A small maker of therapy equipment supplies rehabilitation clinics. It needs a lower limb rehabilitation exoskeleton in a rolling walking frame, for people relearning to walk after a stroke or spinal injury. One therapist must be able to seat, hoist and walk a patient over ordinary indoor floors.

Hip, knee and ankle of both legs are driven. The legs must yield when the patient resists, and report the torque. Part of the body weight is taken off while the pelvis rises and falls freely. Toes may point ahead or about 15° out. The feet must swing clear of frame and seat at every setting. A tired patient sits down at once. A stop button must remove drive torque without software, and nobody may fall when power fails.

Surfaces are wiped with disinfectant. This is a middle-priced clinical machine: cost matters, but less than safety and fit.

| Need | Target |
|---|---|
| Volume | 60 a year |
| Patient | 155 to 190 cm, up to 100 kg |
| Hip to knee; knee to ankle | 380 to 470; 350 to 450 mm |
| Breadth across hips | 340 to 400 mm |
| Thigh; calf girth | up to 580; 400 mm |
| Hip; knee; ankle travel | −15 to 90°; 0 to 90°; 15° each way |
| Hip and knee | 45 Nm continuous, 80 Nm peak, 140°/s |
| Ankle | 30 Nm continuous |
| Weight relief | 0 to 70 kg, steady within 5 kg over 16 mm of pelvis movement |
| Hip height, hoisted | 750 to 1,100 mm |
| Each handrail | 250 N on the grip and 500 N on the forearm support together |
| Parked length | at most 1,400 mm |
| Door opening | 1,100 mm |
| Mass | at most 130 kg |
| Supply | 36 V, one hour of walking |

---

**What a step asks**

A 100 kg patient's leg weighs about 16 kg, and I allow 8 kg for the robot's. Swung 30° forward, that asks 24 × 9.81 × 0.4 × 0.5 = 47 Nm at the hip. With the thigh level it is about 24 × 9.81 × 0.31 = 73 Nm, for moments only. For a stumble I take 300 N sideways at the sole of the longest leg: 300 × 1.07 = 321 Nm at the hip bearing.

**The frame carries the patient, not the legs**

A free-standing exoskeleton would have to raise the patient from a chair. With the body's centre 0.2 m behind the knees, that is 100 × 9.81 × 0.2 / 2 = 98 Nm a knee, above the asked peak, and a power failure would drop him. A ceiling track cannot follow him down a corridor. So the legs hang from a wheeled frame, open in front, with its column behind the patient.

A carriage on two size 20 profile rails carries waist, arms and legs, 62 kg in all. The worst case is both handrails fully loaded with their grips drawn out: 2 × (500 × 0.59 + 250 × 0.95) + 608 × 0.5 = 1,370 Nm. With carriages 100 mm apart, each takes 1,370 / 0.2 = 6.8 kN of its 17.8 kN. The lift must raise 162 × 9.81 = 1,590 N; its self-locking actuator gives 3,000 N.

**Relief that follows the pelvis**

A counterweight for 62 + 70 kg would alone break the mass limit. A force-controlled winch would need a sensor and would have to work at every step. I stand the lift's actuator on a sprung lever instead, which lets the pelvis float about 25 mm each way between rubber buffers. A second actuator stretches two long springs. At full stretch they pull 2 × 1.87 × 255 = 954 N, which the lever turns into 954 × 137 / 92 = 1,420 N, or 145 kg: the robot and 83 kg of patient.

Plain springs would stiffen as he sinks. The actuator's eye therefore stands 70 mm above the lever's pivot, so the load's arm grows too. Over 16 mm of movement I estimate a drift of 3 kg either way at a 30 kg setting and 4.5 kg at none.

**Hip and knee: a spring that measures**

A motor along the limb with bevel gears is slimmer, but at the shortest thigh the length slide reaches to 370 − 295 = 75 mm below the hip axis and takes its room. So the drive lies flat on the axis. A 70 × 10 frameless motor and a 100 to 1 strain wave reducer give 0.75 × 100 × 0.7 = 52 Nm, and 2,600 rpm becomes 156°/s.

A strain gauge in a stiff joint would measure torque but not yield. A double spiral spring of hardened 42CrMo4 does both: 1,360 Nm/rad, or 2.2° at 52 Nm. A dual encoder reads its twist. Estimated stress is 505 MPa at 52 Nm and 875 at 90. A steel bar bypasses the spring after 4°, at 95 Nm.

A 60 × 90 × 13 crossed roller bearing keeps side loads out of the reducer: the equivalent load is 2 × 321 / 0.075 + 0.44 × 300 = 8.7 kN against 24.3 kN. Ears and housings are 7075, and two ribs make the housing's tail a channel. Dowels in a closed groove stop the joint 2° past its controlled range.

**The ankle drive hides in the shank**

A third flat drive would put 984 g of motor, reducer and bearing at the ankle. A spindle drive of 529 g fits inside the shank's tube. It pushes with 0.09 × 4.8 × 2π / 0.002 × 0.65 = 880 N on a crank that is itself a spiral spring. The effective lever runs from 38 to 43 mm over the travel, so the weakest end still has 33 Nm. At the ends of travel, two 8 mm dowels take the body's weight on the forefoot past the spring.

**One machine for many bodies**

Box tubes slide in extruded sleeves, with a lock pin at 10 mm pitch and a clamp screw as second lock. The drives push through milled flanks with 0.05 mm of play. A handwheel turns a left and right hand screw and moves both arms 25 mm each way, so the hip pads stand 320 to 420 mm apart. A pin sets the toes at 0 or 15°. Open aluminium troughs with soft wraps hold thigh and calf.

**Handrails and seat**

The handrail is worst at its socket, with the grip out: 500 × 0.307 + 250 × 0.656 = 317 Nm on 1,940 mm³, or 164 MPa in S355 tube. The folded seat hangs in front of the column, swings up to level and pulls out under the patient. If he drops on its front edge with twice his weight, the lock bolt sees 1,962 × 0.485 / 0.05 = 19 kN, so it is a hardened 12 mm bolt through two lugs. Unlocked, the seat cannot stay up by friction and deceive anyone.

**Making sixty**

Sixty machines need 240 hip and knee drives: enough for jigs, too few for moulds or castings. Drive parts are mostly milled or turned. Shells and backpack are laser-sintered PA12, which allows closed curves, screw bosses and vents without tooling. Base and mast are welded from sawn steel tube and laser-cut plate; the rail beds are milled after welding, because welding pulls them. The column's covers are folded 1.5 mm 5052. Reducers, motors, bearings, rails, actuators, castors, battery and buckles are bought.

**Power, cables and the stop**

A 36 V, 10 Ah battery sits in the backpack. Walking takes about 4 A a leg and 0.4 A for logic: 10 / 8.4 = 1.2 hours. One 8.2 mm cable loops to each thigh and another past each knee, both long enough to bend gently. The ankle's leads run inside the shank.

The stop button has three contacts: one disables the gate drivers, one drops the drives' relay, one halts the lift. The legs have no brakes. When they go limp, the harness and the self-locking lift hold the patient, and the float can sink only to its buffer.

**Building and servicing it**

The frame is welded, machined and coated first. Mast, rails, beam and float follow, then covers and arms. Each leg is built as a unit and hung by its hip block on the support arm; then the backpack goes on and the cables are plugged in. The outer shells, the harness and the back's pads come last. An outer shell comes off with four side screws and leaves the joint whole.

**Against the brief**

- Volume: met by these processes. Cost: not costed; parts and assembly must be priced before release.
- Patient's 100 kg: met by the lift, with 3,000 N for 1,590 N; harness and column to be load-tested.
- Leg lengths: met, 370 to 490 and 340 to 460 mm. Hip breadth: met, 320 to 420 mm.
- Girths: straps should close on 650 and 450 mm; to be tested.
- Travel: met, −20 to 100°, −5 to 100° and 20° each way. Toe-out: met.
- Hip and knee: 52 Nm meets the continuous target if the motor stays cool enough in its shell. The 80 Nm peak needs 1.5 times the motor's rated torque; the heat of both is to be tested. The 156°/s is at 36 V; 140°/s needs at least 36 × 140 / 156 = 32 V, so the speed on a nearly empty battery is to be worked out.
- Ankle: 33 Nm at the worst end, for 30 Nm; whether the motor can keep that up inside the closed tube is to be tested.
- Yielding: met by the springs, 2.2° at 52 Nm; torque accuracy and the spirals' fatigue life to be tested.
- Relief: range met, 0 to about 80 kg with the lift at its lowest; steadiness to be tested, as friction and the carriage's inertia add to the 4.5 kg and only 5 kg is allowed.
- Hoisting: met, 730 to 1,125 mm. Handrails: 164 MPa in the tube; the post and joints behind it are to be load-tested.
- Length: met, 1,254 mm with grips out. Door: met, 934 mm over the castor pads and 1,083 mm if pedals swing outward.
- Mass: estimated at 103 to 117 kg; to be weighed.
- Disinfectant: paint, foam and webbing to be tested.
- One therapist: the lift's handset hangs on the push handle; seating, hoisting and pushing a 100 kg patient alone over indoor floors is still to be tried.
- Running time: to be tested. Stop: met by layout, with contacts that need no software. Power failure: the layout catches him, but he can drop up to about 50 mm onto the float's buffer; the jolt on the harness and its 2 kN catches must be worked out.
- Sitting down at once: missed. At 10 mm/s the lift takes about 16 s to lower the hips from 885 to 730 mm; the harness holds him meanwhile. With the brief's longest legs he starts at 1,040 mm, and it takes 31 s. The lift needs a faster actuator that still holds without power; its speed, larger motor and controller are to be worked out, once the buyer says how many seconds he allows. The seat's drop load is to be tested.
- Free swing: missed. The longest legs clear the frame by only about 9 mm. With toes out the legs swing inward behind him. Even at middle width a long leg's heel then reaches about 400 mm behind the hip, where the folded seat's foam begins at 337 mm and its plate at 377 mm. Long or hoisted legs strike it in a full swing, so the controller must shorten the step. To end that, the base's cross member, the column and its seat must stand further behind the legs, within the 1,400 − 1,254 = 146 mm that the length limit leaves. How far is to be worked out at every setting; the carriage's reach to back, hips and handrails and the seat slide grow as much, and load carriages and lock bolt more.

The float springs' hooks are the other weak spot, at an estimated 1,130 MPa; they need a fatigue test and regular inspection.

**Slow to the seat, tight at the heels**

The model that follows still has the 10 mm/s lift and the column close behind the heels. Both changes hold up its release.

design.py (build123d, millimetres) builds the pieces and their assembly, and ends with product, the parts list, where each made piece names the folder of its shop programs. Its other words: bodies: what moves as one, the first standing still; joins: how the copies of a body hold; joints: a tree, each at 0 in the pose drawn; stops: copies that meet at the end of a range; loops: pins that close a linkage; couples: gears, screws, belts and cables; rolls: how it runs on the floor; springs: their two ends; order: each copy with the way it comes from, and how far; show: about six seconds of the product at work; along: threaded on before the wire is fixed; carries: the load of its use; yearly: how many are made in a year; spec: the ratings, loads, sizes and flows of such a product; drives: what moves each axis; tools: tool points with their payload; harnesses: wires and cables with their ends, holds and runs, cut to length. Part 1 of 6:

FILE: design.py
"""The patient faces -x and his left leg is at -y. Leg pieces are drawn in their link's frame
origin on the joint's axis, x down the link, z outward from the patient."""
import functools
import math
from collections import defaultdict, namedtuple

from build123d import *


# ---- Skeleton and pose
HIP_HEIGHT = 885
THIGH, SHANK = 400, 380  # axis to axis, as set
THIGH_RANGE, SHANK_RANGE, LENGTH_PITCH = (370, 490), (340, 460), 10
LEG_Y = 208  # middle of the frame to the joints' inner faces
FOOT_Y = 142
LEAN = {"left": (5.5, 15.5), "right": (-21, 0)}  # thigh and shank, backward from plumb
HIP_RANGE, KNEE_RANGE, ANKLE_RANGE, SWIVEL_RANGE = (-20, 100), (-5, 100), (-20, 20), (-5, 30)
LIFT_RANGE, WIDTH_TRAVEL = (-155, 240), 25  # with the patient hanging: from hips 75 above the seat to the longest legs clear of the floor

# ---- Screws: class 10.9 or better, and set with medium thread locker where no lock nut holds them
CLEAR = {3: 3.4, 4: 4.5, 5: 5.5, 6: 6.6, 8: 9, 10: 10.5}
SINK = {3: 6.8, 4: 9, 5: 11.2, 6: 13.5}  # ISO 10642 heads
PITCH = {3: 0.5, 4: 0.7, 5: 0.8, 6: 1, 8: 1.25, 10: 1.5}
LEAD_IN, TIGHT, SNUG = 0.4, 0.02, 0.01  # holes for dowels are TIGHT under size; ball bearings are pressed SNUG, with retaining compound as well, or slide with that much play
BEARINGS = {"688": (8, 16, 5), "6801": (12, 21, 5), "6804": (20, 32, 7), "6002": (15, 32, 9)}  # ISO 15: bore, outside, width

# ---- Hip and knee drive
EAR_R, EAR_T, EAR_BAR = 46, 15, 40
EAR_TOP, EAR_POCKET, EAR_RECESS, TANG = 66, 5, 9, 60
SPRING_R, SPRING_T, SPRING_HEX, SLOT_W, SLOT_EYE = 43, 16, 16, 2.7, 5
SPRING_SLOT = (14.5, 9.3, 90)  # first radius, rise in half a turn, degrees past one turn: 1360 Nm/rad, 505 MPa at 52 Nm, 875 at 90
SPRING_SCREW_R, SPRING_CLAMP = 37.5, 126
SPRING_SCREW_ANGLES = [SPRING_CLAMP + half + side * 12 for half in (0, 180) for side in (-1, 1)]
SPRING_RELIEF, SPRING_FREE = 0.5, 66  # ear and cover clamp the rim at its screws only, and stand off the arms between
TWIST_STOP_T, TWIST_STOP_W, TWIST_STOP_R, TWIST_STOP_ANGLE, TWIST_NOTCH = 3, 10, 38, 30, 15.3  # it meets the ear after 4 degrees: 95 Nm, 920 MPa
COVER_T, COVER_LIP, COVER_BOSS, HIP_PAD_T, KNEE_PAD_T = 4, 2, 8, 8, 6
SPRING_Z = EAR_POCKET - SPRING_T
COVER_Z = SPRING_Z - COVER_T
TWIST_STOP_Z = EAR_POCKET + SPRING_RELIEF
OUTPUT_HEX = (SPRING_Z + 0.5, TWIST_STOP_Z + TWIST_STOP_T)
ROLLER_D, ROLLER_OD, ROLLER_B, ROLLER_Z = 60, 90, 13, 17.5  # crossed roller bearing
ROLLER_TOP = ROLLER_Z + ROLLER_B
HUB_PILOT, HUB_Z, HUB_TOP, HUB_SCREW_R, HUB_SCREWS = 38, 13, 32.5, 25, 6
CASE_R, CASE_SCREW_R, CASE_SCREWS, CASE_Z, CASE_BORE = 53, 49, 6, 35.5, 66
CASE_FLANGE, CASE_BODY_R, CASE_TOP, CASE_PILOT = 5, 45, 61, ROLLER_OD - 0.07
BELL_SCREW_ANGLES, BELL_FLANGE, BELL_TOP = (30, 150, 210, 330), 4, 92.5
STOP_R, STOP_D, STOP_OVER = 49, 5, 2  # the dowels meet the ends of the ear's groove this far past the controller's range
STOP_RIM_R, STOP_TIP, STOP_PLAY = 53.5, 9, 0.5  # the groove lies in a rim, and the bearing ring shuts it against fingers and cloth
EAR_FILLET, HIP_EAR_SKIRT = 8.5, 8  # the hip ear's rim goes on round the spring, and carries the leg's side load past the pocket's floor
SPLINE_OD, SPLINE_W, SPLINE_Z, SPLINE_SCREW_R, SPLINE_SCREWS = 85, 10, 55.3, 37.5, 12  # strain wave set, size 25
FLEX_Z, FLEX_BOSS_T, FLEX_BORE, FLEX_SCREW_R, FLEX_SCREWS = 33.5, 5.35, 20, 15, 8
WAVE_BORE, WAVE_TOP, WAVE_SET_Z = 11, 70.5, 67.9
STATOR_OD, STATOR_Z, STATOR_STACK, ROTOR_BORE = 70, 72, 10, 40  # frameless motor 70 x 10
PILOT_BEARING_Z, BELL_BEARING_Z, BELL_R, LEAD_Z, LEAD_HOLE = 37, 86, 38, 85, 5.8
BELL_ROOM, BELL_ROOF = (68, 28), 88
SPINDLE_D, SPINDLE_TOP, OUTPUT_BORE, ROTOR_SHAFT_BORE = 4, 94.5, 5, 5
ROTOR_FLAT, ROTOR_FLATS, CIRCLIP_GROOVE = WAVE_BORE / 2 - 0.5, (WAVE_TOP - 7, WAVE_TOP - 0.3), 1.3
ENCODER_SCREW_R = 16
ROTOR_SHIM, ROTOR_FLOAT = (15.8, 13, 0.5), 0.03  # the reducer's thrust, 72 N at 90 Nm, goes into this shim one way and the bell's shoulder the other
PILOT_SEAT = BEARINGS["688"][2] + ROTOR_SHIM[2] + ROTOR_FLOAT

# ---- Links
TAIL_Z, TAIL_T, TAIL_HALF, TAIL_END = 47, 8, 33, 230
RIB_W, RIB_END, RIB_DEEP = 6, 220, (48, 190)  # two ribs flank the sleeve as far as its last screws, and make the tail a channel
SLEEVE_FROM, SLEEVE_TO, SLEEVE_W, SLEEVE_H, SLEEVE_CORNER = 145, 283, 53, 54, 8
SLIDER_W, SLIDER_H, SLIDER_WALL, SLIDER_CORNER, SLIDER_PLAY = 45, 40, 2.5, 5, 0.3
SLIDE_PLAY = 0.6  # what two extrusions to EN 755 need; sideways, the clamp screw takes it up
SLIDER_FLANKS, SLIDE_LAND, SLIDE_FIT = 44.6, 28, 0.05  # the drives push through the slider's milled flanks, which run between broached lands
SLIDER_MID, NOTCH = SLIDER_H / 2, 22
SLEEVE_LOW = SLIDER_MID - SLEEVE_H / 2
THIGH_SLIDER, SHANK_SLIDER = (-295, -EAR_TOP), (-257, -42)  # from the lower joint
SLEEVE_SCREWS = [(x, y) for x in (156, 220) for y in (-13, 13)]
CUFF_X, CUFF_SHIM, TUB_SCREW = 170, (44, SLEEVE_W - 2 * SLEEVE_CORNER, 3), 222
CUFF_SCREWS = [(CUFF_X + x, y) for x in (-14, 14) for y in (-13, 13)]
LOCK_PIN, LOCK_PIN_D, SLIDE_STOP, SLIDE_CLAMP = (256, 15.4), 6, (247, 0), (270, 10)
TANG_SCREWS, RIDGE_SCREWS = ([(x, y) for x in (-76, -116) for y in (-half, half)] for half in (11, 7))  # through the inner and the outer wall
RIDGE_HALF = 11.5  # what lies under the outer wall leaves the lock pin free
BOARD_X, BOARD_L, BOARD_W, BOARD_T, BOARD_CORNER = 140, 84, 58, 1.6, 3
BOARD_HOLES = [(x, y) for x in (-20, 20) for y in (-24.5, 24.5)]
BOARD_PEG, BOARD_PEG_PITCH = 36.8, 4.7  # of the two Micro-Fit bus sockets
STANDOFFS = (6, 12)

# ---- Leg shells
SHELL_R, SHELL_TIP, SHELL_END, SHELL_WALL, SHELL_LEAVE = 59, 41, 238, 2.5, 2
SHELL_LOW, SHELL_SEAM, SHELL_TOP = 16, 65, 90
CROWN = [(SHELL_SEAM, SHELL_R, SHELL_TIP), (76, 58.5, 39.5), (85, 56.5, 33), (SHELL_TOP, 53.5, 23)]  # z, head radius, half width at the tip
CROWN_INSIDE = [(SHELL_SEAM - 1, 56.5, 38.5), (75, 56, 37), (83, 54.5, 31.5), (SHELL_TOP - SHELL_WALL, 52, 23)]
SHELL_SCREWS, SHELL_SCREW_Z = (104, 190), TAIL_Z + TAIL_T / 2
CABLE_IN, CABLE_OUT, CABLE_D, BUSH_HOLE, STOP_BUSH_HOLE = 64, 218, 8.2, 13, 11
TRIM_R, TRIM_TOP, TRIM_DISH, TRIM_SLOT_ANGLES, TRIM_SCREW_R, TRIM_SCREW_ANGLES = 52.5, 97, 94.5, range(30, 331, 10), 47, (60, 180, 300)
TRIM_SLOT_R, TRIM_SLOT_L, TRIM_SLOT_W = 34, 8, 1.8
TRIM_GAP = 24  # ring and shell are open under the keyhole cover, so that the lid comes down on either side of the encoder's lead
KEYHOLE_R, KEYHOLE_TIP, KEYHOLE_TOP, KEYHOLE_WALL = 26, 17, 105, 2
KEYHOLE_SCREWS = (112, 215)
VENT_D, VENT_PITCH, VENT_ROWS, VENT_RINGS = 1.8, 4.4, 11, 4

# ---- Ankle drive
CRANK, CRANK_ANGLE, ROD = 38, 70, 70  # crank radius, its angle from the shank with the foot square, link length
CRANK_SPRING_R, CRANK_T, CRANK_SLOT = 40, 16, (14.5, 8.8, 70)  # 860 Nm/rad, 505 MPa at 35 Nm, 720 at 50
PIN_D, ROD_T, ROD_W, ROD_Z = 8, 3, 14, 8.7
SLIPPER_L, SLIPPER_W, SLIPPER_T, SLIPPER_BORE, SLIPPER_Z, NUT_RANGE = 18, 10, 5, 6, 12, (-90, -57)
CHEEK_T, CHEEK_BOSS, CHEEK_R, CHEEK_END, ANKLE_ENCODER_R = 7.5, 11, 24, -105, 20
ANKLE_MAGNET_Z, ANKLE_MAGNET_SEAT = SLIDER_H - 3, 0.5  # the shaft only centres the encoder's magnet: steel round its poles would short the field
GUARD_WALL, GUARD_SCREWS = 2, [(-34, 11), (-24, 11)]
CHEEK_SCREWS = [(x, y) for x in (-49, -63) for y in (-11, 11)]
STOP_CHEEK_SCREWS = CHEEK_SCREWS + [(x, y) for x in (-88, -99) for y in (-11, 11)]
CHEEK_HALF, CHEEK_TIE = 17, (-76, 11.5)
FOOT_STOP_R, FOOT_STOP_ANGLE = 28, ANKLE_RANGE[1] + STOP_OVER  # two dowels take the body's weight on the forefoot past the spring: 2.5 kN each at 137 Nm
YOKE_D, YOKE_W, YOKE_T, NUT_THREAD = 22, 17, 14, 14
MOUNT_X, MOUNT_T, MOUNT_H, MOUNT_SCREW_R, MOUNT_PILOT, MOUNT_SIDE_SCREWS = -126, 8, 26, 13, 19, (-4.5, 4.5)
FOOT_HEX, BRACKET_T, BRACKET_Z, BRACKET_DROP, BRACKET_SCREWS = 13, 14, -15, 95, (-22, 0, 22)
BRACKET_TOP, BRACKET_HALF, BRACKET_CORNER = -38, 21, 14

# ---- Foot and cuffs
HEEL, TOE, FOOT_HALF, SOLE_RIM = 70, -200, 48, 5
SOLE_T, FOOT_PLATE_T, FILM_T, INSOLE_T = 19, 6, 1, 7
SOLE_SECTIONS = [(-SOLE_T, 0, 34), (-14, 3, 14), (-7, 4.5, 3), (0, SOLE_RIM, 0)]  # z, rim, how far the rocker cuts the toe back
FOOT_STRAPS = {"Instep strap": (-85, 50, 94), "Toe strap": (-135, 25, 62)}  # middle, width, height
WEBBING, STRAP_W, STRAP_SEAM, STRAP_TAIL = 2, 25, 12, 30
BUCKLE_BARS, BUCKLE_BAR_D = 40, 4
BUCKLE_LOOP = (-180, (BUCKLE_BAR_D + WEBBING) / 2)
CUFF_T, LINER_T, CUFF_FLAT, CUFF_WRAP, CUFF_LIP = 5, 8, 40, 60, 20  # an open trough: thighs to 205 across and calves to 143 lie in it
LINER_TURN, LINER_SIDE = (45, 20), BUCKLE_BARS + 2 * WEBBING  # beyond the trough the liner is a soft wrap, as wide as its straps are set
THIGH_CUFF, CALF_CUFF = (80, 105, 110, 46, 170), (50, 68, 130, 30, 100)  # outside radius, top below the joint, height, radius of the wrap, strap's tail
# With 40 of tail left to pull on, the straps close on girths of 650 and 450, and the waist belt on 1220

# ---- Waist and backpack
PIVOT_Z, PIVOT_FLANGE_R, PIVOT_FLANGE_T, PIVOT_STOP_R, PIVOT_STOP_D = -2, 40, 9.5, 24, 6
EAR_HEAD, PIVOT_PILOT, PIVOT_SCREW_SEAT, PIVOT_SCREWS = 16, (12, 3), 6, [(x, y) for x in (-14.5, 14.5) for y in (-11.5, 11.5)]
HIP_BUSH_BORE, HIP_BUSH_OD, HIP_BUSH_L, HIP_BUSH_FLANGE, HIP_BUSH_WALL = 25, 28, 11.5, 35, 1.5  # ISO 3547
SWIVEL_PIN_R, SWIVEL_PIN_ANGLE, SWIVEL_SETTINGS = 34, 60, (0, 15)  # a pin locks the leg at these angles of toe-out
PIVOT_Y = LEG_Y + PIVOT_Z
BLOCK_LOW, BLOCK_H, BLOCK_HALF, BLOCK_IN = HIP_HEIGHT + EAR_TOP + PIVOT_FLANGE_T + HIP_BUSH_WALL, 38, 26, 22
PIVOT_TOP = PIVOT_FLANGE_T + BLOCK_H + 2 * HIP_BUSH_WALL + 0.1
ARM_Y, ARM_T, ARM_ROOT, ARM_BOLTS = 262, 20, 285, (10, 28)
ARM_SOCKET_WALL, ARM_SOCKET_CORNER = 5, 3.2  # the support arm's end is let into the hip block
ROOT_BOLT_X, ROOT_BOLT_Z = 262, (964, 998)
PELVIS_X, PELVIS_Z, PELVIS_HALF, PELVIS_W, PELVIS_H = 131, 980, 125, 30, 25
PELVIS_WALL, PELVIS_CORNER = 2, 2.5
WIDTH_BAR, WIDTH_BAR_W, WIDTH_BAR_H, WIDTH_BAR_SCREW = 207, 25, 20, 6.5
BACK_X, BACK_T, BACK_LOW, BACK_TOP = 116, 12, 945, 1425
DOCK_T, DOCK_BOLTS = 20, (957, 1002)
BELT_Z, BELT_W, BELT_T = 1037, 50, 3
GROIN_Y, GROIN_W, GROIN_RISE, PAD_T = 27, 38, 65, 15
BELT_CLAMP_L, BELT_CLAMP_T, BELT_CLAMP_H, BELT_BOSS, BELT_SCREWS = 128, 6, 24, 14, (-2 * GROIN_Y, 0, 2 * GROIN_Y)
LUMBAR_W, LUMBAR_H, LUMBAR_T = 200, 100, 20
SHOULDER_Y, SHOULDER_Z, SHOULDER_T, SHOULDER_SCREWS = 55, 1355, 4, (-14, 14)
SHOULDER_END, CHEST_Z = (146, -415), -260  # from its screws; it reaches over the shoulder to the groin strap
TETHER_AT, TETHER_SCREW = (137, 1004.5), 10
PACK_LOW, PACK_H, PACK_DEEP, PACK_HALF, PACK_SEAM, PACK_WALL = 1018, 218, 116, 140, 76, 2.5
PACK_SCREWS = [(y, z) for y in (-108, 108) for z in (40, 180)]
PACK_LID_SCREWS = [(y, z) for y in (-128, 128) for z in (50, 165)]
PACK_CABLES = {"left": -90, "right": 20, "stop": 55}
BUTTON, BUTTON_HOLE = (49, 112), 22.3  # from the back plate and the pack's floor; IEC 60947-5-1 panel hole
CHARGE_AT, CHARGE_D, CHARGE_L = (49, 85), 12, 17
POWER_AT, POWER_L, POWER_W = (-35, 75), 120, 76
POWER_HOLES = [(x, y) for x in (-55, 55) for y in (-33, 33)]
COMPUTER_AT, COMPUTER_HOLES = (72, 78), [(x, y) for x in (-24.5, 24.5) for y in (-29, 29)]
BATTERY_Z, BATTERY, BATTERY_STRAP_SCREW = 158, (150, 66, 76), 90
PACK_BOSS = 8

# ---- Arms and handrails
POST_X, POST_D = 309, 25
POST_BORE = 16
YOKE_LOW, YOKE_HIGH, YOKE_JAWS, YOKE_BACK, YOKE_WIDE, YOKE_ROUND = 889, 1087, (909, 1072.5), (334, 356), 60, 12
SPACER_H, BARREL_Z, BARREL_HALF = 12, (933, 1010), 25
BARREL_BACK = YOKE_BACK[0] - POST_X - 0.2  # barrel and rail block bear on the yoke, and so cannot turn on the post
RAIL_X, RAIL_Y, RAIL_Z, RAIL_DROP = 296, 305, 1035, 2.4  # the handrail's knob, and its slope
SOCKET_D, SOCKET_FROM, SOCKET_FLOOR, SOCKET_SHOULDER = 40, -86, -36, -30
SPIGOT_D, SPIGOT_END = 30, 33
TUBE_D, TUBE_WALL, TUBE_END, TUBE_PIN, COLLAR_X = 32, 3.3, -490, -76, -483
REST_X, REST_L, REST_SEAT, REST_LOW, REST_SCREW, REST_PIN, TROUGH_T = -393, 146, 32, -25, 50, 63, 4
GRIP_TUBE_D, GRIP_WALL, GRIP_CORNER, GRIP_RISE, GRIP_ANGLE, GRIP_BEND, GRIP_D = 25, 2, -604, 188, 72, 50, 35
GRIP_FROM, GRIP_SETTINGS = REST_X + REST_PIN - 3, (0, 20, 40, 60, 80)  # pushed home, it meets the rest's cross pin
POST_SCREWS, RAIL_BLOCK_SCREWS = [(-9, -14), (-9, 14)], [(37, z) for z in (-10, 5, 20)]
ROD_X, ROD_D, SCREW_Z, ROD_OFFSET = 392, 25, 986, 50
ROD_BORE = 16  # hollow shafts, plugged at their ends
SLIDE_BACK, SLIDE_H, YOKE_BOLTS = 416, 142, [(y, z) for y in (-18, 18) for z in (-26, 26)]
LEAD_NUT_D, LEAD_NUT_SCREW = 24, 18
END_Y, END_T, END_FRONT, END_H, END_BOLTS = 350, 15, 360, 150, (-50, 0, 50)

# ---- Column and base
BEAM_X, BEAM_T, BEAM_SKIM, BEAM_SKIM_HALF = 445, 20, 0.5, 75  # its middle is faced for the carriages
BEAM_FACE = BEAM_X + BEAM_T - BEAM_SKIM
GUIDE_Y, GUIDE_FROM, GUIDE_L, GUIDE_PITCH, CARRIAGES = 50, 600, 590, 60, (805, 905)  # size 20 profile rails; they end 40 under the mast top, which leaves room to mill their beds
CARRIAGE_HOLES = [(y, z) for y in (-16, 16) for z in (-18, 18)]
GUIDE_W, GUIDE_H, GUIDE_BED_BAR, GUIDE_BED_T, GUIDE_BED_W = 20, 30, 10, 7.5, 25
GUIDE_X = BEAM_FACE + GUIDE_H
MAST_X, MAST_Y, MAST_DEEP, MAST_WIDE, MAST_WALL, MAST_TOP = GUIDE_X + GUIDE_BED_T, 52, 70, 40, 2, 1230
PLATE_T, DECK = 10, 210
MAST_LOW = DECK + PLATE_T
LIFT_X, LIFT_TOP_EYE, LUG_T, LUG_BOLTS = 488, 1026, 6, [(y, z) for y in (-21.5, 21.5) for z in (-8.5, 8.5)]
EYE_HOLE, EYE_R, HINGE_D, HINGE_HOLE, HINGE_WASHER_T = 10.2, 11, 12, 12.3, 1  # the tabs for the actuators' pins; the ISO 7379 shoulder screws of float and seat
# The lift's actuator stands on a sprung lever, so that the pelvis floats 25 up and down between rubber buffers. A second actuator stretches
# the lever's two long springs, until they carry the robot's own 62 kg and up to 80 kg of the patient. The eye stands above the pivot: its arm
# grows as the springs stretch, and the relief stays within 4.5 kg of its setting (3 at 30 kg) as the pelvis moves 16 in a step
FLOAT_PIVOT, FLOAT_RANGE = (475, 255), (-14, 18)
FLOAT_EYE, FLOAT_YOKE, FLOAT_BUFFERS = (85, 70), (137, 29), (95, 65)  # from the pivot; the arms of the lower and the upper buffer
LEVER_T, LEVER_HUB, LEVER_HORN, EYE_BUSH, BUFFER_D, BUFFER_H, BUFFER_STUD = 20, 30, (25, 78), 12, 30, 20, 20
GUSSET_L, GUSSET_H, GUSSET_T, GUSSET_GAP = 45, 115, 3, 32.6
FLOAT_SPRING = {"wire": 4.5, "outer": 37, "active_coils": 65, "free_length": 368, "fitted_length": 505}  # no initial tension; 1.87 N/mm and 540 N each: 490 MPa, 1130 in the hooks
HOOK_Y, HOOK_Z, HOOK_HOLE, POINTER = 50, 8, 7, (70, 4)  # on the spring yokes
HOOK_SEAT = HOOK_Z + (HOOK_HOLE - FLOAT_SPRING["wire"]) / 2 - 0.1  # the middle of the wire
RELIEF_X, RELIEF_EYE = FLOAT_PIVOT[0] + FLOAT_YOKE[0], 1205
RELIEF_YOKE = FLOAT_PIVOT[1] + FLOAT_YOKE[1] + FLOAT_SPRING["fitted_length"] + 2 * HOOK_SEAT
SCALE_ZERO, TICKS, TICK_PITCH, TICK_W, SIGHT_W = 776, 9, 18, 1.5, 7  # the upper yoke's tip is read through the rear cover: 10 kg a tick
COLUMN_X, COLUMN_FRONT, COLUMN_BACK, COLUMN_HALF, SHEET_T = 486, 414, 652, 73, 1.5
COLUMN_TOP, SLOT_FRONT, SLOT_BACK, SLOT_LOW = MAST_TOP + PLATE_T, 438, 468, 590
FRONT_COVER_LOW, REAR_COVER_LOW, COVER_SEAM, COVER_GAP, BULKHEAD_Z = 407, 360, 584, 0.8, 520
SKIRT_FRONT, SKIRT_LOW, KEY_SLOT = 575, 224, (360, 70, 8)  # the lower cover shuts the lever in, and lets the lowering key through
FRONT_COVER_SCREW_X, COVER_TAB_SCREW, COVER_TAB_T = 428, (477, 592), 8
REAR_COVER_SCREWS = [(x, z) for x in (512, 556) for z in (COVER_TAB_SCREW[1], 1200)]
PANEL_LOW, CAP_H, STOP_BUTTON_X = 1040, 60, 575
SEAT_PIVOT, SEAT_LOCK, SEAT_DROP, SEAT_L, SEAT_T, SEAT_ARM_T, SEAT_ARM_W = (397, 594), 50, 180, 290, 40, 20, 25
SEAT_R, SEAT_NOSE = 115, 45  # a saddle: the heels swing up past its nose when it is folded
SEAT_POST, SEAT_POST_X, SEAT_HEAD, SEAT_LOCK_D, SEAT_ARM_END = (30, 60, 2, 4), 440, 24, 12, -325
SEAT_FORK, SEAT_POST_FRONT, SEAT_POST_BACK = SEAT_ARM_T + 2 * HINGE_WASHER_T + 0.3, SEAT_POST_X - SEAT_POST[0] / 2, SEAT_POST_X + SEAT_POST[0] / 2
SEAT_LOCK_L, SEAT_LOCK_STROKE, SEAT_LOCK_FLANGE, SEAT_LOCK_SCREWS = 64, 28, 4.5, [(x, 21) for x in (-6.5, 6.5)]  # a sprung bolt on the far lug
SEAT_SLIDER, SEAT_TRAVEL, SEAT_PIN, SEAT_STOP = (-288, -66), 160, -80, -266  # once level, the seat pulls out under the patient
SEAT_POST_DRAIN = 14  # above the foot; a screw shuts it after coating
SEAT_TAB, SEAT_SCREWS = (40, 25, 5), [(x, y) for x in (-70, 70) for y in (-25, 25)]
CRADLE, CRADLE_Z, CRADLE_SCREW, BUMPER_H = (26, 150, 28), 384, 20, 8
BOX_FRONT, BOX_BACK, BOX_OUT, BOX_LOW, BOX_HIGH = 462, 612, 210, 380, 575  # the heel of the longest leg swings under it
BOX_SCREWS, BOX_LID_SCREWS = [(x, z) for x in (516, 556) for z in (395, 545)], [(x, z) for x in (482, 592) for z in (BOX_LOW + 12, BOX_HIGH - 12)]
BOX_PORT, KEYPAD, CONTROLLER_SCREWS = (490, 470), (510, 505), [(x, -164) for x in (485, 590)]
HANDSET_SOCKET = (-160, 500)  # in the back of the box
SOCKETS = {"stop": 488, "relief": 470, "lift": 452}  # heights on the controller's back
MAST_TIES = {f"{lead} {z}": (x, z) for lead, x, top in (("stop", 513, 1205), ("relief", 529, 1040)) for z in range(top, 490, -135)}  # on the left post's inner face
BASE_Y, BASE_W, BASE_H, BASE_LOW, BASE_FRONT, BASE_BACK, NOSE = 425, 40, 60, 144, -380, 420, 36
SHOE_FROM, SHOE_TO, SHOE_W, SHOE_H, SHOE_WALL, SHOE_SCREW = 376, 720, 50, 70, 4, 14
CROSS_X, CROSS_W, CROSS_WALL, CRUSH_D, CRUSH_WALL = 545, 140, 2.5, 16, 2.5
BAY_Y, BAY_W, BAY_LOW, BAY_T = 156, 152, 500, 3  # a ramp of 45 degrees behind each foot: the heel of the longest leg passes it by 9
BAY_H = SHOE_H - 2 * CROSS_WALL
BAY_RUN = BAY_H - BAY_T * math.sqrt(0.5)
BASE_WALL, BASE_CORNER, BOX_CORNER = 2, 4, 5
FOOT_BOLTS = [(x, y) for x in (-56, 56) for y in (-56, 56)]
HANDLE_X, HANDLE_Y, HANDLE_D, HANDLE_WALL, HANDLE_RISE, HANDLE_BACK, HANDLE_BEND, HANDLE_BOLT = 506, 300, 32, 1.5, 760, 220, 70, 44
CASTOR_X, CASTOR_H, CASTOR_WHEEL, CASTOR_TRAIL = (-295, 670), 132, 100, 40
CASTOR_BOLTS = [(x, y) for x in (-35, 35) for y in (-33, 33)]

UP, DOWN = (0, 0, 1), (0, 0, -1)
PLUS_X, MINUS_X, PLUS_Y, MINUS_Y = (1, 0, 0), (-1, 0, 0), (0, 1, 0), (0, -1, 0)
STANDING = (Align.CENTER, Align.CENTER, Align.MIN)


# ======== Sketches and features that many pieces use

def polar(radius, angles):
    """Points on a circle: at the given angles, or so many evenly spaced."""
    angles = [360 * k / angles for k in range(angles)] if isinstance(angles, int) else angles
    return [(radius * math.cos(math.radians(a)), radius * math.sin(math.radians(a))) for a in angles]


def level(points, z):
    return [(x, y, z) for x, y in points]


def outline(points, plane=Plane.XY):
    """A closed outline through (u, v) or (u, v, corner radius)."""
    with BuildSketch(plane) as sketch:
        with BuildLine():
            Polyline(*[p[:2] for p in points], close=True)
        make_face()
        for u, v, radius in (p for p in points if len(p) == 3):
            fillet(sketch.vertices().sort_by_distance((u, v, 0))[0], radius)
    return sketch.sketch


def both_sides(points):
    """Half an outline, completed by its mirror image across the u axis."""
    return [*points, *[(p[0], -p[1], *p[2:]) for p in reversed(points)]]


def turned(points):
    """The half section of a round piece through (radius, z) or (radius, z, chamfer)."""
    corners = []
    for before, here, after in zip([points[-1], *points], points, [*points[1:], points[0]]):
        at = Vector(here[:2])
        corners += [at + (Vector(p[:2]) - at).normalized() * here[2] for p in (before, after)] if len(here) == 3 else [at]
    return outline([(c.X, c.Y) for c in corners], Plane.XZ)


def drill(d, depth, way, points, sink=0):
    """Holes from the points along a direction, with a 90 degree countersink of that diameter."""
    with Locations(*[Plane(origin=p, z_dir=way) for p in points]):
        Cylinder(d / 2, depth, align=STANDING, mode=Mode.SUBTRACT)
        if sink:
            Cone(sink / 2, d / 2, (sink - d) / 2, align=STANDING, mode=Mode.SUBTRACT)


def seat(d, depth, way, points):
    """Bores with a lead-in."""
    drill(d, depth, way, points, sink=d + 2 * LEAD_IN)


def boss(d, height, way, points):
    with Locations(*[Plane(origin=p, z_dir=way) for p in points]):
        Cylinder(d / 2, height, align=STANDING)


def block(xs, ys, zs, mode=Mode.ADD):
    with Locations(tuple(sum(span) / 2 for span in (xs, ys, zs))):
        Box(*(abs(b - a) for a, b in (xs, ys, zs)), mode=mode)


def hexagon(across_flats, z):
    with BuildSketch(Plane.XY.offset(z)) as sketch:
        RegularPolygon(across_flats / 2, 6, major_radius=False)
    return sketch.sketch


def box_section(w, h, wall, corner, plane):
    with BuildSketch(plane) as sketch:
        RectangleRounded(w, h, corner)
        RectangleRounded(w - 2 * wall, h - 2 * wall, corner - wall, mode=Mode.SUBTRACT)
    return sketch.sketch


def ring(outside, inside, plane=Plane.XY):
    with BuildSketch(plane) as sketch:
        Circle(outside / 2)
        Circle(inside / 2, mode=Mode.SUBTRACT)
    return sketch.sketch


def course(points):
    """The middle line of a bent strip through (u, v, radius), as its start, heading and moves: lengths and (angle, radius)."""
    headings = [math.degrees(math.atan2(b[1] - a[1], b[0] - a[0])) for a, b in zip(points, points[1:])]
    turns = [(b - a + 180) % 360 - 180 for a, b in zip(headings, headings[1:])]
    setback = [0, *(p[2] * math.tan(math.radians(abs(t) / 2)) for p, t in zip(points[1:], turns)), 0]
    moves = []
    for k, (a, b) in enumerate(zip(points, points[1:])):
        moves.append(math.dist(a[:2], b[:2]) - setback[k] - setback[k + 1])
        if k < len(turns):
            moves.append((turns[k], b[2]))
    return points[0][:2], headings[0], moves


def end_of(run):
    """The point and the heading at which a course ends."""
    start, heading, moves = run
    at = Vector(start)
    for move in moves:
        angle, chord = (move[0], 2 * move[1] * math.sin(math.radians(abs(move[0]) / 2))) if isinstance(move, tuple) else (0, move)
        at, heading = at + Vector(polar(chord, [heading + angle / 2])[0]), heading + angle
    return (at.X, at.Y), heading


def strip(run, thickness, plane=Plane.XY):
    """The edge view of a strip that follows a course."""
    start, heading, moves = run
    with BuildSketch(plane) as sketch:
        with BuildLine():
            at, way = Vector(start), Vector(1, 0).rotate(Axis.Z, heading)
            half = way.rotate(Axis.Z, 90) * thickness / 2
            Line(at - half, at + half)
            for move in moves:
                if isinstance(move, tuple):
                    angle, radius = move
                    centre = at + way.rotate(Axis.Z, math.copysign(90, angle)) * radius
                    for face in (at - half, at + half):
                        ThreePointArc(*[centre + (face - centre).rotate(Axis.Z, a) for a in (0, angle / 2, angle)])
                    at, way, half = centre + (at - centre).rotate(Axis.Z, angle), way.rotate(Axis.Z, angle), half.rotate(Axis.Z, angle)
                else:
                    for face in (at - half, at + half):
                        Line(face, face + way * move)
                    at += way * move
            Line(at - half, at + half)
        make_face()
    return sketch.sketch


def left_hand(right):
    with BuildPart() as left:
        add(right)
        mirror(about=Plane.XZ, mode=Mode.REPLACE)
    return left.part


# ======== Leg shells

def shell_outline(z, head, tip):
    """A round head, and flanks that bow in toward the tip; it runs a little past the shell's end."""
    leave = polar(head, [90 - SHELL_LEAVE])[0]
    with BuildSketch(Plane.XY.offset(z)) as sketch:
        with BuildLine():
            ThreePointArc(leave, (-head, 0), (leave[0], -leave[1]))
            for side in (1, -1):
                TangentArc((leave[0], side * leave[1]), (SHELL_END + 2, side * tip), tangent=polar(1, [-side * SHELL_LEAVE])[0])
            Line((SHELL_END + 2, -tip), (SHELL_END + 2, tip))
        make_face()
    return sketch.sketch


@functools.cache
def flank(x):
    """Half the shell's width at the seam."""
    edge = shell_outline(0, SHELL_R, SHELL_TIP).edges().sort_by(Axis.Y)[-1]
    return round(edge.arc_center.Y + math.sqrt(edge.radius ** 2 - (x - edge.arc_center.X) ** 2), 2)


def cable_port(x, side):
    """Where a cable passes the seam: the middle of the wall, z pointing out."""
    out = Vector(flank(x - 5) - flank(x + 5), 10 * side, 0).normalized()
    return Plane(origin=Vector(x, side * flank(x), SHELL_SEAM) - out * SHELL_WALL / 2, x_dir=UP, z_dir=out)


def shell_pad(x):
    """How far the housing's pad at x stands out; the outer shell's tab and the inner shell's wall lie on it."""
    return round(flank(x) - 7)


def cut_cable_ports():
    for x in (CABLE_IN, CABLE_OUT):
        with Locations(cable_port(x, -1)):
            Cylinder(BUSH_HOLE / 2, 4 * SHELL_WALL, mode=Mode.SUBTRACT)


def inner_shell_body(wall):
    floor = SLEEVE_LOW - SHELL_WALL + wall
    belly = [(floor, 72, 42, 31), (floor + 6, 63, 49, 35.5), (SHELL_LOW + 6, 57, 53, 38)]  # z, start, half widths
    with BuildPart() as body:
        loft([shell_outline(z, SHELL_R - wall - less, SHELL_TIP - wall - less) for z, less in ((SHELL_LOW + wall, 2.5), (SHELL_LOW + 7, 0), (SHELL_SEAM + wall, 0))], ruled=True)
        loft([outline(both_sides([(start + wall, wide - wall, 14), (SHELL_END + 1, tip - wall)]), Plane.XY.offset(z)) for z, start, wide, tip in belly], ruled=True)
        split(bisect_by=Plane.YZ.offset(SHELL_END - wall), keep=Keep.BOTTOM)
    return body.part


@functools.cache
def shell_tub():
    """All that lies inside the seam. Its head belongs to the outer shell, so that both shells come off a joint that stays whole."""
    with BuildPart() as tub:
        add(inner_shell_body(0))
        add(inner_shell_body(SHELL_WALL), mode=Mode.SUBTRACT)
        drill(2 * STOP_RIM_R + 0.8, 12, UP, [(0, 0, SHELL_LOW - 1)])
    return tub.part


@functools.cache
def make_inner_shell_right():
    with BuildPart() as shell:
        add(shell_tub())
        split(bisect_by=Plane.YZ.offset(0.3), keep=Keep.TOP)
        half = SLEEVE_W / 2 + 0.3
        extrude(outline([(-half, SHELL_TOP), (-half, SLEEVE_LOW, SLEEVE_CORNER), (half, SLEEVE_LOW, SLEEVE_CORNER), (half, SHELL_TOP)], Plane.YZ.offset(SHELL_END)), amount=2 * SHELL_WALL, both=True, mode=Mode.SUBTRACT)
        for x in SHELL_SCREWS:
            for side in (1, -1):
                block((x - 6, x + 6), (side * (shell_pad(x) + SHELL_WALL), side * (flank(x) - 1.2)), (SHELL_SCREW_Z - 8, SHELL_SCREW_Z + 8))
                drill(CLEAR[3], 10, (0, side, 0), [(x, side * shell_pad(x), SHELL_SCREW_Z)])
                drill(6.5, 5, (0, side, 0), [(x, side * (shell_pad(x) + 2 * SHELL_WALL), SHELL_SCREW_Z)])
        drill(CLEAR[5], 5, DOWN, [(TUB_SCREW, 0, SLEEVE_LOW + 1)])
        with Locations((CUFF_X, 0, SLEEVE_LOW)):  # the cuff's shim lies on the sleeve
            Box(CUFF_SHIM[0] + 1, CUFF_SHIM[1] + 1, 4 * SHELL_WALL, mode=Mode.SUBTRACT)
        cut_cable_ports()
    return shell.part


def make_inner_shell_left():
    return left_hand(make_inner_shell_right())


def crown(rows, end):
    with BuildPart() as body:
        loft([shell_outline(*row) for row in rows])
        split(bisect_by=Plane.YZ.offset(end), keep=Keep.BOTTOM)
    return body.part


@functools.cache
def make_outer_shell_right():
    with BuildPart() as head:
        add(shell_tub())
        split(bisect_by=Plane.YZ, keep=Keep.BOTTOM)
    with BuildPart() as shell:
        add(crown(CROWN, SHELL_END))
        add(crown(CROWN_INSIDE, SHELL_END - SHELL_WALL), mode=Mode.SUBTRACT)
        add(head.part)
        block((SHELL_END - SHELL_WALL, SHELL_END), (-SLEEVE_W / 2, SLEEVE_W / 2), (TAIL_Z + 0.3, SHELL_SEAM))
        for x in SHELL_SCREWS:
            for side in (1, -1):
                pad = shell_pad(x)
                block((x - 6, x + 6), (side * pad, side * (pad + SHELL_WALL)), (SHELL_SCREW_Z - 5, SHELL_SEAM + 1))
                block((x - 6, x + 6), (side * pad, side * (flank(x) - 1.5)), (SHELL_SEAM + 0.5, SHELL_SEAM + 7))
                drill(CLEAR[3], 5, (0, side, 0), [(x, side * (pad - 1), SHELL_SCREW_Z)])
        drill(80, 4, DOWN, [(0, 0, SHELL_TOP)])  # the motor's bell
        with BuildSketch(Plane.XY.offset(SHELL_TOP)):  # the encoder's lead
            with Locations((76, 0)):
                RectangleRounded(46, 38, 6)
        extrude(amount=-4, mode=Mode.SUBTRACT)
        block((30, 60), (-TRIM_GAP / 2, TRIM_GAP / 2), (SHELL_TOP - 4, SHELL_TOP), Mode.SUBTRACT)
        drill(CLEAR[3], 4, DOWN, level([*polar(TRIM_SCREW_R, TRIM_SCREW_ANGLES), *[(x, 0) for x in KEYHOLE_SCREWS]], SHELL_TOP))
        cut_cable_ports()
    return shell.part


def make_outer_shell_left():
    return left_hand(make_outer_shell_right())


def make_trim_ring():
    with BuildPart() as trim:
        revolve(outline([(22, BELL_TOP + 0.5), (40, BELL_TOP + 0.5), (40, SHELL_TOP), (TRIM_R, SHELL_TOP), (TRIM_R, TRIM_TOP, 2.5), (42, TRIM_TOP), (29, TRIM_DISH), (22, TRIM_DISH)], Plane.XZ), Axis.Z)
        with BuildSketch(Plane.XY.offset(TRIM_TOP)):
            with Locations(*[Location(middle, angle) for middle, angle in zip(polar(TRIM_SLOT_R, TRIM_SLOT_ANGLES), TRIM_SLOT_ANGLES)]):
                SlotOverall(TRIM_SLOT_L, TRIM_SLOT_W)
        extrude(amount=SHELL_TOP - TRIM_TOP, mode=Mode.SUBTRACT)
        block((0, TRIM_R), (-TRIM_GAP / 2, TRIM_GAP / 2), (SHELL_TOP, TRIM_TOP), Mode.SUBTRACT)
        drill(3, 5.2, UP, level(polar(TRIM_SCREW_R, TRIM_SCREW_ANGLES), SHELL_TOP))
    return trim.part


def keyhole_outline(wall):
    head, tip, end = KEYHOLE_R - wall, KEYHOLE_TIP - wall, SHELL_END - wall
    x, y = polar(head, [math.degrees(math.acos((head - tip) / end))])[0]
    with BuildSketch(Plane.XY.offset(SHELL_TOP)) as sketch:
        with BuildLine():
            ThreePointArc((x, y), (-head, 0), (x, -y))
            Polyline((x, -y), (end, -tip), (end, tip), (x, y))
        make_face()
        fillet(sketch.vertices().group_by(Axis.X)[-1], 4.5 - wall)
    return sketch.sketch


def make_keyhole_cover():
    vents = [(row * VENT_PITCH, k * VENT_PITCH) for row in range(VENT_ROWS) for k in range(-VENT_RINGS, VENT_RINGS + 1)]
    vents += [p for n in range(1, VENT_RINGS + 1) for p in polar(n * VENT_PITCH, [90 + 60 * k / n for k in range(1, 3 * n)])]
    with BuildPart() as cover:
        extrude(keyhole_outline(0), amount=KEYHOLE_TOP - SHELL_TOP, dir=UP)
        fillet(cover.edges().group_by(Axis.Z)[-1], 3.5)
        extrude(keyhole_outline(KEYHOLE_WALL), amount=KEYHOLE_TOP - SHELL_TOP - KEYHOLE_WALL, dir=UP, mode=Mode.SUBTRACT)
        revolve(turned([(0, SHELL_TOP), (TRIM_R + 0.3, SHELL_TOP), (TRIM_R + 0.3, TRIM_TOP + 0.2, 1), (42, TRIM_TOP + 0.2), (29, TRIM_DISH + 0.2), (0, TRIM_DISH + 0.2)]), Axis.Z, mode=Mode.SUBTRACT)
        boss(7, KEYHOLE_TOP - SHELL_TOP - 1, UP, [(x, 0, SHELL_TOP) for x in KEYHOLE_SCREWS])
        drill(2.3, 9, UP, [(x, 0, SHELL_TOP) for x in KEYHOLE_SCREWS])
        drill(VENT_D, KEYHOLE_WALL, DOWN, level(vents, KEYHOLE_TOP))
    return cover.part


# ======== Hip and knee drive

def stop_angle(limit):
    """Where a dowel stands on the bearing ring, from the link's direction, to end that much travel."""
    return 180 - abs(limit) - STOP_OVER - math.degrees(math.asin((EAR_BAR + STOP_D) / 2 / STOP_R))


def make_bearing_ring():
    low, top = ROLLER_Z - 2, CASE_Z - 0.1
    stops = [side * stop_angle(limit) for limit in sorted({*HIP_RANGE, *KNEE_RANGE}) for side in (1, -1)]
    with BuildPart() as case:
        revolve(turned([(40, low), (CASE_R, low, LEAD_IN), (CASE_R, top, LEAD_IN), (ROLLER_OD / 2, top, LEAD_IN), (ROLLER_OD / 2, ROLLER_Z), (40, ROLLER_Z)]), Axis.Z)
        drill(4, 11, DOWN, level(polar(CASE_SCREW_R, CASE_SCREWS), top))
        drill(STOP_D - TIGHT, top - low, DOWN, level(polar(STOP_R, stops), top))
    return case.part


def make_joint_hub():
    bore, width = (BEARINGS["6804"][1] - SNUG) / 2, BEARINGS["6804"][2]
    with BuildPart() as hub:
        revolve(turned([(bore, HUB_Z, LEAD_IN), (HUB_PILOT / 2 - 0.02, HUB_Z, LEAD_IN), (HUB_PILOT / 2 - 0.02, ROLLER_Z + 0.1), (ROLLER_D / 2, ROLLER_Z + 0.1, LEAD_IN), (ROLLER_D / 2, ROLLER_TOP),
                        (34, ROLLER_TOP), (34, HUB_TOP), (20.5, HUB_TOP), (20.5, 22), (14.5, 22), (14.5, HUB_Z + width), (bore, HUB_Z + width)]), Axis.Z)
        drill(5, HUB_TOP - ROLLER_Z, DOWN, level(polar(HUB_SCREW_R, HUB_SCREWS), HUB_TOP))
    return hub.part


def make_joint_housing():  # 300 N sideways at the sole of the longest leg: 200 MPa in the ribs, 75 at the tapped holes
    deck, pilot = TAIL_Z + TAIL_T, CASE_PILOT / 2
    tail = [(0, TAIL_HALF)]
    for x in SHELL_SCREWS:
        tail += [(x - 5, TAIL_HALF, 6), (x - 5, shell_pad(x)), (x + 5, shell_pad(x)), (x + 5, TAIL_HALF, 6)]
    with BuildPart() as housing:
        with BuildSketch(Plane.XY.offset(CASE_Z)) as body:
            Circle(CASE_BODY_R)
            with Locations(*polar(CASE_R - 7.5, BELL_SCREW_ANGLES)):
                Circle(7.4)
            fillet([v for v in body.vertices() if abs(v.Y) > 1 and math.hypot(v.X, v.Y) < CASE_BODY_R + 0.1], 3.5)
        extrude(amount=CASE_TOP - CASE_Z)
        with BuildSketch(Plane.XY.offset(CASE_Z)) as flange:
            Circle(CASE_R)
            Rectangle(56, 2 * TAIL_HALF, align=(Align.MIN, Align.CENTER))
            fillet([v for v in flange.vertices() if 1 < v.X < CASE_R - 1], 6)
        extrude(amount=CASE_FLANGE)
        extrude(outline(both_sides([*tail, (TAIL_END, TAIL_HALF, 10)]), Plane.XY.offset(TAIL_Z)), amount=TAIL_T, dir=UP)
        extrude(outline(both_sides([(0, TAIL_HALF), (RIB_END, TAIL_HALF), (RIB_END, TAIL_HALF - RIB_W), (56, TAIL_HALF - RIB_W, 8)]), Plane.XY.offset(CASE_Z)), amount=TAIL_Z - CASE_Z, dir=UP)  # root and ribs
        for side in (1, -1):
            block(RIB_DEEP, (side * (TAIL_HALF - RIB_W), side * TAIL_HALF), (ROLLER_TOP, CASE_Z))
        revolve(turned([(0, ROLLER_TOP), (pilot, ROLLER_TOP, LEAD_IN), (pilot, CASE_Z), (0, CASE_Z)]), Axis.Z)  # pilot that centres the gear and clamps the bearing
        drill(78, 3.5, UP, [(0, 0, ROLLER_TOP)])
        drill(CASE_BORE, CASE_TOP, DOWN, [(0, 0, CASE_TOP)])
        seat(SPLINE_OD, CASE_TOP - SPLINE_Z, DOWN, [(0, 0, CASE_TOP)])
        drill(4, 10, DOWN, level(polar(SPLINE_SCREW_R, SPLINE_SCREWS), SPLINE_Z))
        drill(4, 10, DOWN, level(polar(CASE_SCREW_R, BELL_SCREW_ANGLES), CASE_TOP))
        drill(CLEAR[4], CASE_FLANGE, UP, level(polar(CASE_SCREW_R, CASE_SCREWS), CASE_Z))
        drill(7.5, deck - CASE_Z - CASE_FLANGE, DOWN, [(CASE_SCREW_R, 0, deck)])
        drill(CLEAR[5], TAIL_T, DOWN, level(SLEEVE_SCREWS, deck), sink=SINK[5])
        drill(3, TAIL_T, DOWN, [(BOARD_X + x, y, deck) for x, y in BOARD_HOLES])
        for side in (1, -1):
            drill(3, 8, (0, -side, 0), [(x, side * shell_pad(x), SHELL_SCREW_Z) for x in SHELL_SCREWS])
        with BuildSketch(Plane.XY.offset(deck)):
            with Locations((80, 0)):
                RectangleRounded(32, 30, 8)
            with Locations((188, 0)):
                RectangleRounded(42, 30, 8)
        extrude(amount=-TAIL_T, mode=Mode.SUBTRACT)
    return housing.part

def make_output_shaft():
    journal, width = BEARINGS["6804"][0] / 2, BEARINGS["6804"][2]
    top, (end, shoulder), mouth = PILOT_BEARING_Z + BEARINGS["688"][2], OUTPUT_HEX, COVER_BOSS / 2 + 0.5
    with BuildPart() as shaft:
        revolve(turned([(0, shoulder), (journal, shoulder, LEAD_IN), (journal, HUB_Z + width), (11.7, HUB_Z + width), (11.7, FLEX_Z - 8), (19.5, FLEX_Z - 8, LEAD_IN),
                        (19.5, FLEX_Z, LEAD_IN), (FLEX_BORE / 2 - 0.01, FLEX_Z), (FLEX_BORE / 2 - 0.01, top, LEAD_IN), (0, top)]), Axis.Z)
        extrude(ring(22, 19, Plane.XY.offset(HUB_Z)), amount=-CIRCLIP_GROOVE, mode=Mode.SUBTRACT)  # DIN 471 groove
        extrude(hexagon(SPRING_HEX - 0.06, end), amount=shoulder - end)
        revolve(turned([(0, end), (mouth, end), (mouth, end + COVER_BOSS), (0, end + COVER_BOSS + mouth * math.tan(math.radians(20)))]), Axis.Z, mode=Mode.SUBTRACT)  # it leads the spindle in
        seat(BEARINGS["688"][1] + SNUG, PILOT_SEAT, DOWN, [(0, 0, top)])
        drill(OUTPUT_BORE, top - SPRING_Z, DOWN, [(0, 0, top)])
        drill(4, 8, DOWN, level(polar(FLEX_SCREW_R, FLEX_SCREWS), FLEX_Z))
    return shaft.part


def make_flexspline_washer():
    with BuildPart() as washer:
        extrude(ring(40, FLEX_BORE + 0.4), amount=2)
        drill(CLEAR[4], 2, UP, level(polar(FLEX_SCREW_R, FLEX_SCREWS), 0))
    return washer.part


def make_rotor_shaft():
    bore, low, high = ROTOR_SHAFT_BORE / 2, (BEARINGS["688"][0] + 0.008) / 2, (BEARINGS["6801"][0] + SNUG) / 2
    hub, carrier, lip = WAVE_BORE / 2 - 0.01, ROTOR_BORE / 2 - 0.02, STATOR_Z + STATOR_STACK + 2
    with BuildPart() as shaft:
        revolve(turned([(bore, PILOT_BEARING_Z, LEAD_IN), (low, PILOT_BEARING_Z, LEAD_IN), (low, PILOT_BEARING_Z + 5), (hub, PILOT_BEARING_Z + 5, LEAD_IN), (hub, WAVE_TOP), (carrier, WAVE_TOP, LEAD_IN),
                        (carrier, lip), (21.5, lip), (21.5, lip + 1.2), (7.2, lip + 1.2), (7.2, BELL_BEARING_Z), (high, BELL_BEARING_Z),
                        (high, BELL_TOP - 1), (high - 0.015, BELL_TOP), (high - 0.015, BELL_TOP + 3.5, LEAD_IN), (bore, BELL_TOP + 3.5)]), Axis.Z)
        block((ROTOR_FLAT, WAVE_BORE), (-5, 5), ROTOR_FLATS, Mode.SUBTRACT)  # flats for the two set screws
        block((-5, 5), (-ROTOR_FLAT, -WAVE_BORE), ROTOR_FLATS, Mode.SUBTRACT)
    return shaft.part


def make_motor_bell():
    pilot, stator, seat_r = SPLINE_OD / 2 + 0.02, STATOR_OD / 2 + 0.025, (BEARINGS["6801"][1] + SNUG) / 2
    with BuildPart() as bell:
        revolve(turned([(pilot, CASE_TOP, LEAD_IN), (CASE_R, CASE_TOP, LEAD_IN), (CASE_R, CASE_TOP + BELL_FLANGE, LEAD_IN), (CASE_BODY_R, CASE_TOP + BELL_FLANGE), (CASE_BODY_R, 73, 1), (BELL_R, 73), (BELL_R, BELL_TOP, 1),
                        (9.5, BELL_TOP), (9.5, BELL_BEARING_Z + 5), (seat_r, BELL_BEARING_Z + 5), (seat_r, BELL_BEARING_Z, LEAD_IN), (BELL_ROOM[0] / 2, BELL_BEARING_Z), (BELL_ROOM[0] / 2, STATOR_Z + STATOR_STACK),
                        (stator, STATOR_Z + STATOR_STACK), (stator, 70, LEAD_IN), (pilot, 70)]), Axis.Z)
        extrude(ring(*BELL_ROOM, Plane.XY.offset(BELL_BEARING_Z)), amount=BELL_ROOF - BELL_BEARING_Z, mode=Mode.SUBTRACT)  # room for the windings
        drill(CLEAR[4], BELL_FLANGE, UP, level(polar(CASE_SCREW_R, BELL_SCREW_ANGLES), CASE_TOP))
        drill(3, 5, DOWN, level(polar(ENCODER_SCREW_R, (90, 270)), BELL_TOP))
        drill(LEAD_HOLE, 7, MINUS_X, [(BELL_R + 1, 0, LEAD_Z)])  # the phase leads
    return bell.part


def spiral_slots(first, rise, further):
    """Two slots, half a turn apart, which leave two spiral arms between hub and rim."""
    moves = [(180, first + rise / 2), (180, first + 1.5 * rise), (further, first + 2.5 * rise)]
    last = Vector(polar(moves[-1][1], [further])[0]) - Vector(rise / 2, 0)
    with BuildSketch() as sketch:
        for angle in (0, 180):
            add(strip((polar(first, [angle])[0], angle + 90, moves), SLOT_W))
            with Locations(last.rotate(Axis.Z, angle)):
                Circle(SLOT_W / 2)
        with Locations(*polar(first + (SLOT_W - SLOT_EYE) / 2 + 0.05, 2)):  # a wide root for each arm
            Circle(SLOT_EYE / 2)
    return sketch.sketch


def make_series_spring():
    with BuildPart() as spring:
        Cylinder(SPRING_R, SPRING_T, align=STANDING)
        extrude(spiral_slots(*SPRING_SLOT), amount=SPRING_T, dir=UP, mode=Mode.SUBTRACT)
        extrude(hexagon(SPRING_HEX, 0), amount=SPRING_T, mode=Mode.SUBTRACT)
        drill(CLEAR[5], SPRING_T, UP, level(polar(SPRING_SCREW_R, SPRING_SCREW_ANGLES), 0))
        drill(5, SPRING_T, UP, level(polar(SPRING_SCREW_R, (SPRING_CLAMP, SPRING_CLAMP + 180)), 0))  # two of its screws jack it off the shaft
    return spring.part


def make_twist_stop():
    with BuildPart() as stop:
        with BuildSketch() as bar:
            Circle(14)
            Rectangle(2 * TWIST_STOP_R, TWIST_STOP_W, rotation=TWIST_STOP_ANGLE)
            fillet([v for v in bar.vertices() if math.hypot(v.X, v.Y) < 15 and abs(v.Y) > 1], 6)
        extrude(amount=TWIST_STOP_T)
        extrude(hexagon(SPRING_HEX, 0), amount=TWIST_STOP_T, mode=Mode.SUBTRACT)
    return stop.part


def spring_relief(radius, z):
    with BuildSketch(Plane.XY.offset(z).rotated((0, 0, SPRING_CLAMP))) as sketch:
        Circle(radius)
        Rectangle(SPRING_FREE, 2 * EAR_R, mode=Mode.INTERSECT)
        fillet(sketch.vertices(), 8.5)
    return sketch.sketch


def make_spring_cover():
    """Its lip centres it on the spring, and its boss holds the spindle square."""
    lip = SPRING_R + 0.03
    with BuildPart() as cover:
        Cylinder(EAR_R, COVER_T + COVER_LIP, align=STANDING)
        drill(2 * lip, COVER_LIP, UP, [(0, 0, COVER_T)])
        extrude(spring_relief(lip, COVER_T), amount=-SPRING_RELIEF, mode=Mode.SUBTRACT)
        boss(COVER_BOSS, COVER_BOSS, UP, [(0, 0, COVER_T - SPRING_RELIEF)])
        drill(SPINDLE_D + 0.03, COVER_T + COVER_BOSS, UP, [(0, 0, 0)])
        drill(CLEAR[5], COVER_T, UP, level(polar(SPRING_SCREW_R, SPRING_SCREW_ANGLES), 0))
    return cover.part


def make_sensor_spindle():
    with BuildPart() as spindle:
        Cylinder(SPINDLE_D / 2, SPINDLE_TOP - COVER_Z, align=STANDING)
    return spindle.part


def joint_pad(thickness):
    with BuildPart() as pad:
        Cylinder(EAR_R + 2, thickness, align=STANDING)
        with BuildSketch():
            for angle in SPRING_SCREW_ANGLES:
                SlotCenterPoint(polar(EAR_R + 4, [angle])[0], polar(SPRING_SCREW_R, [angle])[0], 20)
        extrude(amount=thickness, mode=Mode.SUBTRACT)
    return pad.part


def make_hip_pad():
    return joint_pad(HIP_PAD_T)


def make_knee_pad():
    return joint_pad(KNEE_PAD_T)


def ear(skirt=0):
    """The upper link's end: it clamps the bearing's inner ring and houses the spring."""
    reach = stop_angle(0) + STOP_OVER - math.degrees(STOP_PLAY / 2 / STOP_R)
    with BuildPart() as part:
        with BuildSketch(Plane.XY.offset(-skirt)) as plate:
            Circle(STOP_RIM_R)
            Rectangle(EAR_TOP, EAR_BAR, align=(Align.MAX, Align.CENTER))
            fillet([v for v in plate.vertices() if -STOP_RIM_R < v.X < 0], EAR_FILLET)
        extrude(amount=EAR_T + skirt)
        with BuildSketch(Plane.XY.offset(EAR_T)):  # the stop dowels run here
            SlotArc(CenterArc((0, 0), STOP_R, -reach, 2 * reach, mode=Mode.PRIVATE), STOP_D + STOP_PLAY)
        extrude(amount=STOP_TIP - STOP_PLAY - EAR_T, mode=Mode.SUBTRACT)
        boss(66, ROLLER_Z, UP, [(0, 0, 0)])
        seat(2 * SPRING_R + 0.5, EAR_POCKET + skirt, UP, [(0, 0, -skirt)])
        extrude(spring_relief(SPRING_R + 0.25, EAR_POCKET), amount=SPRING_RELIEF, mode=Mode.SUBTRACT)
        with BuildSketch():  # the twist stop swings here
            Circle(31.5)
            RectangleRounded(2 * TWIST_STOP_R + 7, TWIST_NOTCH, 3.2, rotation=TWIST_STOP_ANGLE)
        extrude(amount=EAR_RECESS, mode=Mode.SUBTRACT)
        drill(30, ROLLER_Z, UP, [(0, 0, 0)])
        seat(HUB_PILOT, ROLLER_Z - HUB_Z + 0.1, DOWN, [(0, 0, ROLLER_Z)])
        drill(CLEAR[5], 10, UP, level(polar(HUB_SCREW_R, HUB_SCREWS), EAR_RECESS), sink=SINK[5])
        drill(5, EAR_T, UP, level(polar(SPRING_SCREW_R, SPRING_SCREW_ANGLES), 0))
    return part.part


def make_hip_ear():
    with BuildPart() as part:
        add(ear(HIP_EAR_SKIRT))
        block((-EAR_TOP, EAR_HEAD - EAR_TOP), (-EAR_BAR / 2, EAR_BAR / 2), (2 * PIVOT_Z - EAR_T, 0))
        drill(6, 14, PLUS_X, [(-EAR_TOP, y, PIVOT_Z + z) for y, z in PIVOT_SCREWS])
        seat(PIVOT_PILOT[0], PIVOT_PILOT[1] + 1.5, PLUS_X, [(-EAR_TOP, 0, PIVOT_Z)])
    return part.part


def make_knee_ear():
    half, end = SLIDER_W / 2 - SLIDER_WALL - SLIDER_PLAY / 2, -EAR_TOP - TANG
    top = SLIDER_H - SLIDER_WALL - 0.2
    with BuildPart() as part:
        add(ear())
        for wide, low in ((half, SLIDER_CORNER), (SLIDER_W / 2 - SLIDER_CORNER, SLIDER_WALL)):  # stepped to clear the slider's corners
            extrude(outline(both_sides([(-EAR_TOP, wide), (end, wide, 3)]), Plane.XY.offset(low)), amount=EAR_T - low, dir=UP)
        block((-EAR_TOP, -EAR_TOP + 4), (-EAR_BAR, EAR_BAR), (0, SLIDER_WALL), Mode.SUBTRACT)
        for side in (1, -1):  # run-out of the step
            wide = SLIDER_W / 2 - SLIDER_CORNER
            extrude(outline([(end, side * wide), (-EAR_TOP + 4, side * wide, 3.5), (-EAR_TOP + 4, side * EAR_BAR), (end, side * EAR_BAR)]), amount=SLIDER_CORNER, dir=UP, mode=Mode.SUBTRACT)
        extrude(outline(both_sides([(-EAR_TOP - 4, RIDGE_HALF, 3), (end + 4, RIDGE_HALF, 3)]), Plane.XY.offset(EAR_T)), amount=top - EAR_T, dir=UP)
        drill(3, 10, UP, level(TANG_SCREWS, SLIDER_WALL))
        drill(3, 10, DOWN, level(RIDGE_SCREWS, top))
        with BuildSketch():
            with Locations((-EAR_TOP - TANG / 2, 0)):
                SlotOverall(30, 17)
        extrude(amount=top, mode=Mode.SUBTRACT)
    return part.part


# ======== Length slides

def make_sleeve():
    with BuildPart() as sleeve:
        with BuildSketch(Plane.YZ.offset(SLEEVE_FROM)):
            with Locations((0, SLIDER_MID)):
                RectangleRounded(SLEEVE_W, SLEEVE_H, SLEEVE_CORNER)
                RectangleRounded(SLIDER_W + SLIDE_PLAY, SLIDER_H + SLIDE_PLAY, SLIDER_CORNER, mode=Mode.SUBTRACT)
                Rectangle(SLEEVE_W, SLIDE_LAND)
                Rectangle(SLIDER_FLANKS + SLIDE_FIT, SLIDE_LAND, mode=Mode.SUBTRACT)
        extrude(amount=SLEEVE_TO - SLEEVE_FROM)
        drill(5, 8, DOWN, level(SLEEVE_SCREWS, TAIL_Z))
        drill(LOCK_PIN_D + 0.1, 8, DOWN, level([LOCK_PIN], TAIL_Z))
        drill(5, 8, UP, level([*CUFF_SCREWS, (TUB_SCREW, 0)], SLEEVE_LOW))
        drill(4, 8, UP, level([SLIDE_STOP], SLEEVE_LOW))
        drill(6, 8, UP, level([SLIDE_CLAMP], SLEEVE_LOW))
    return sleeve.part
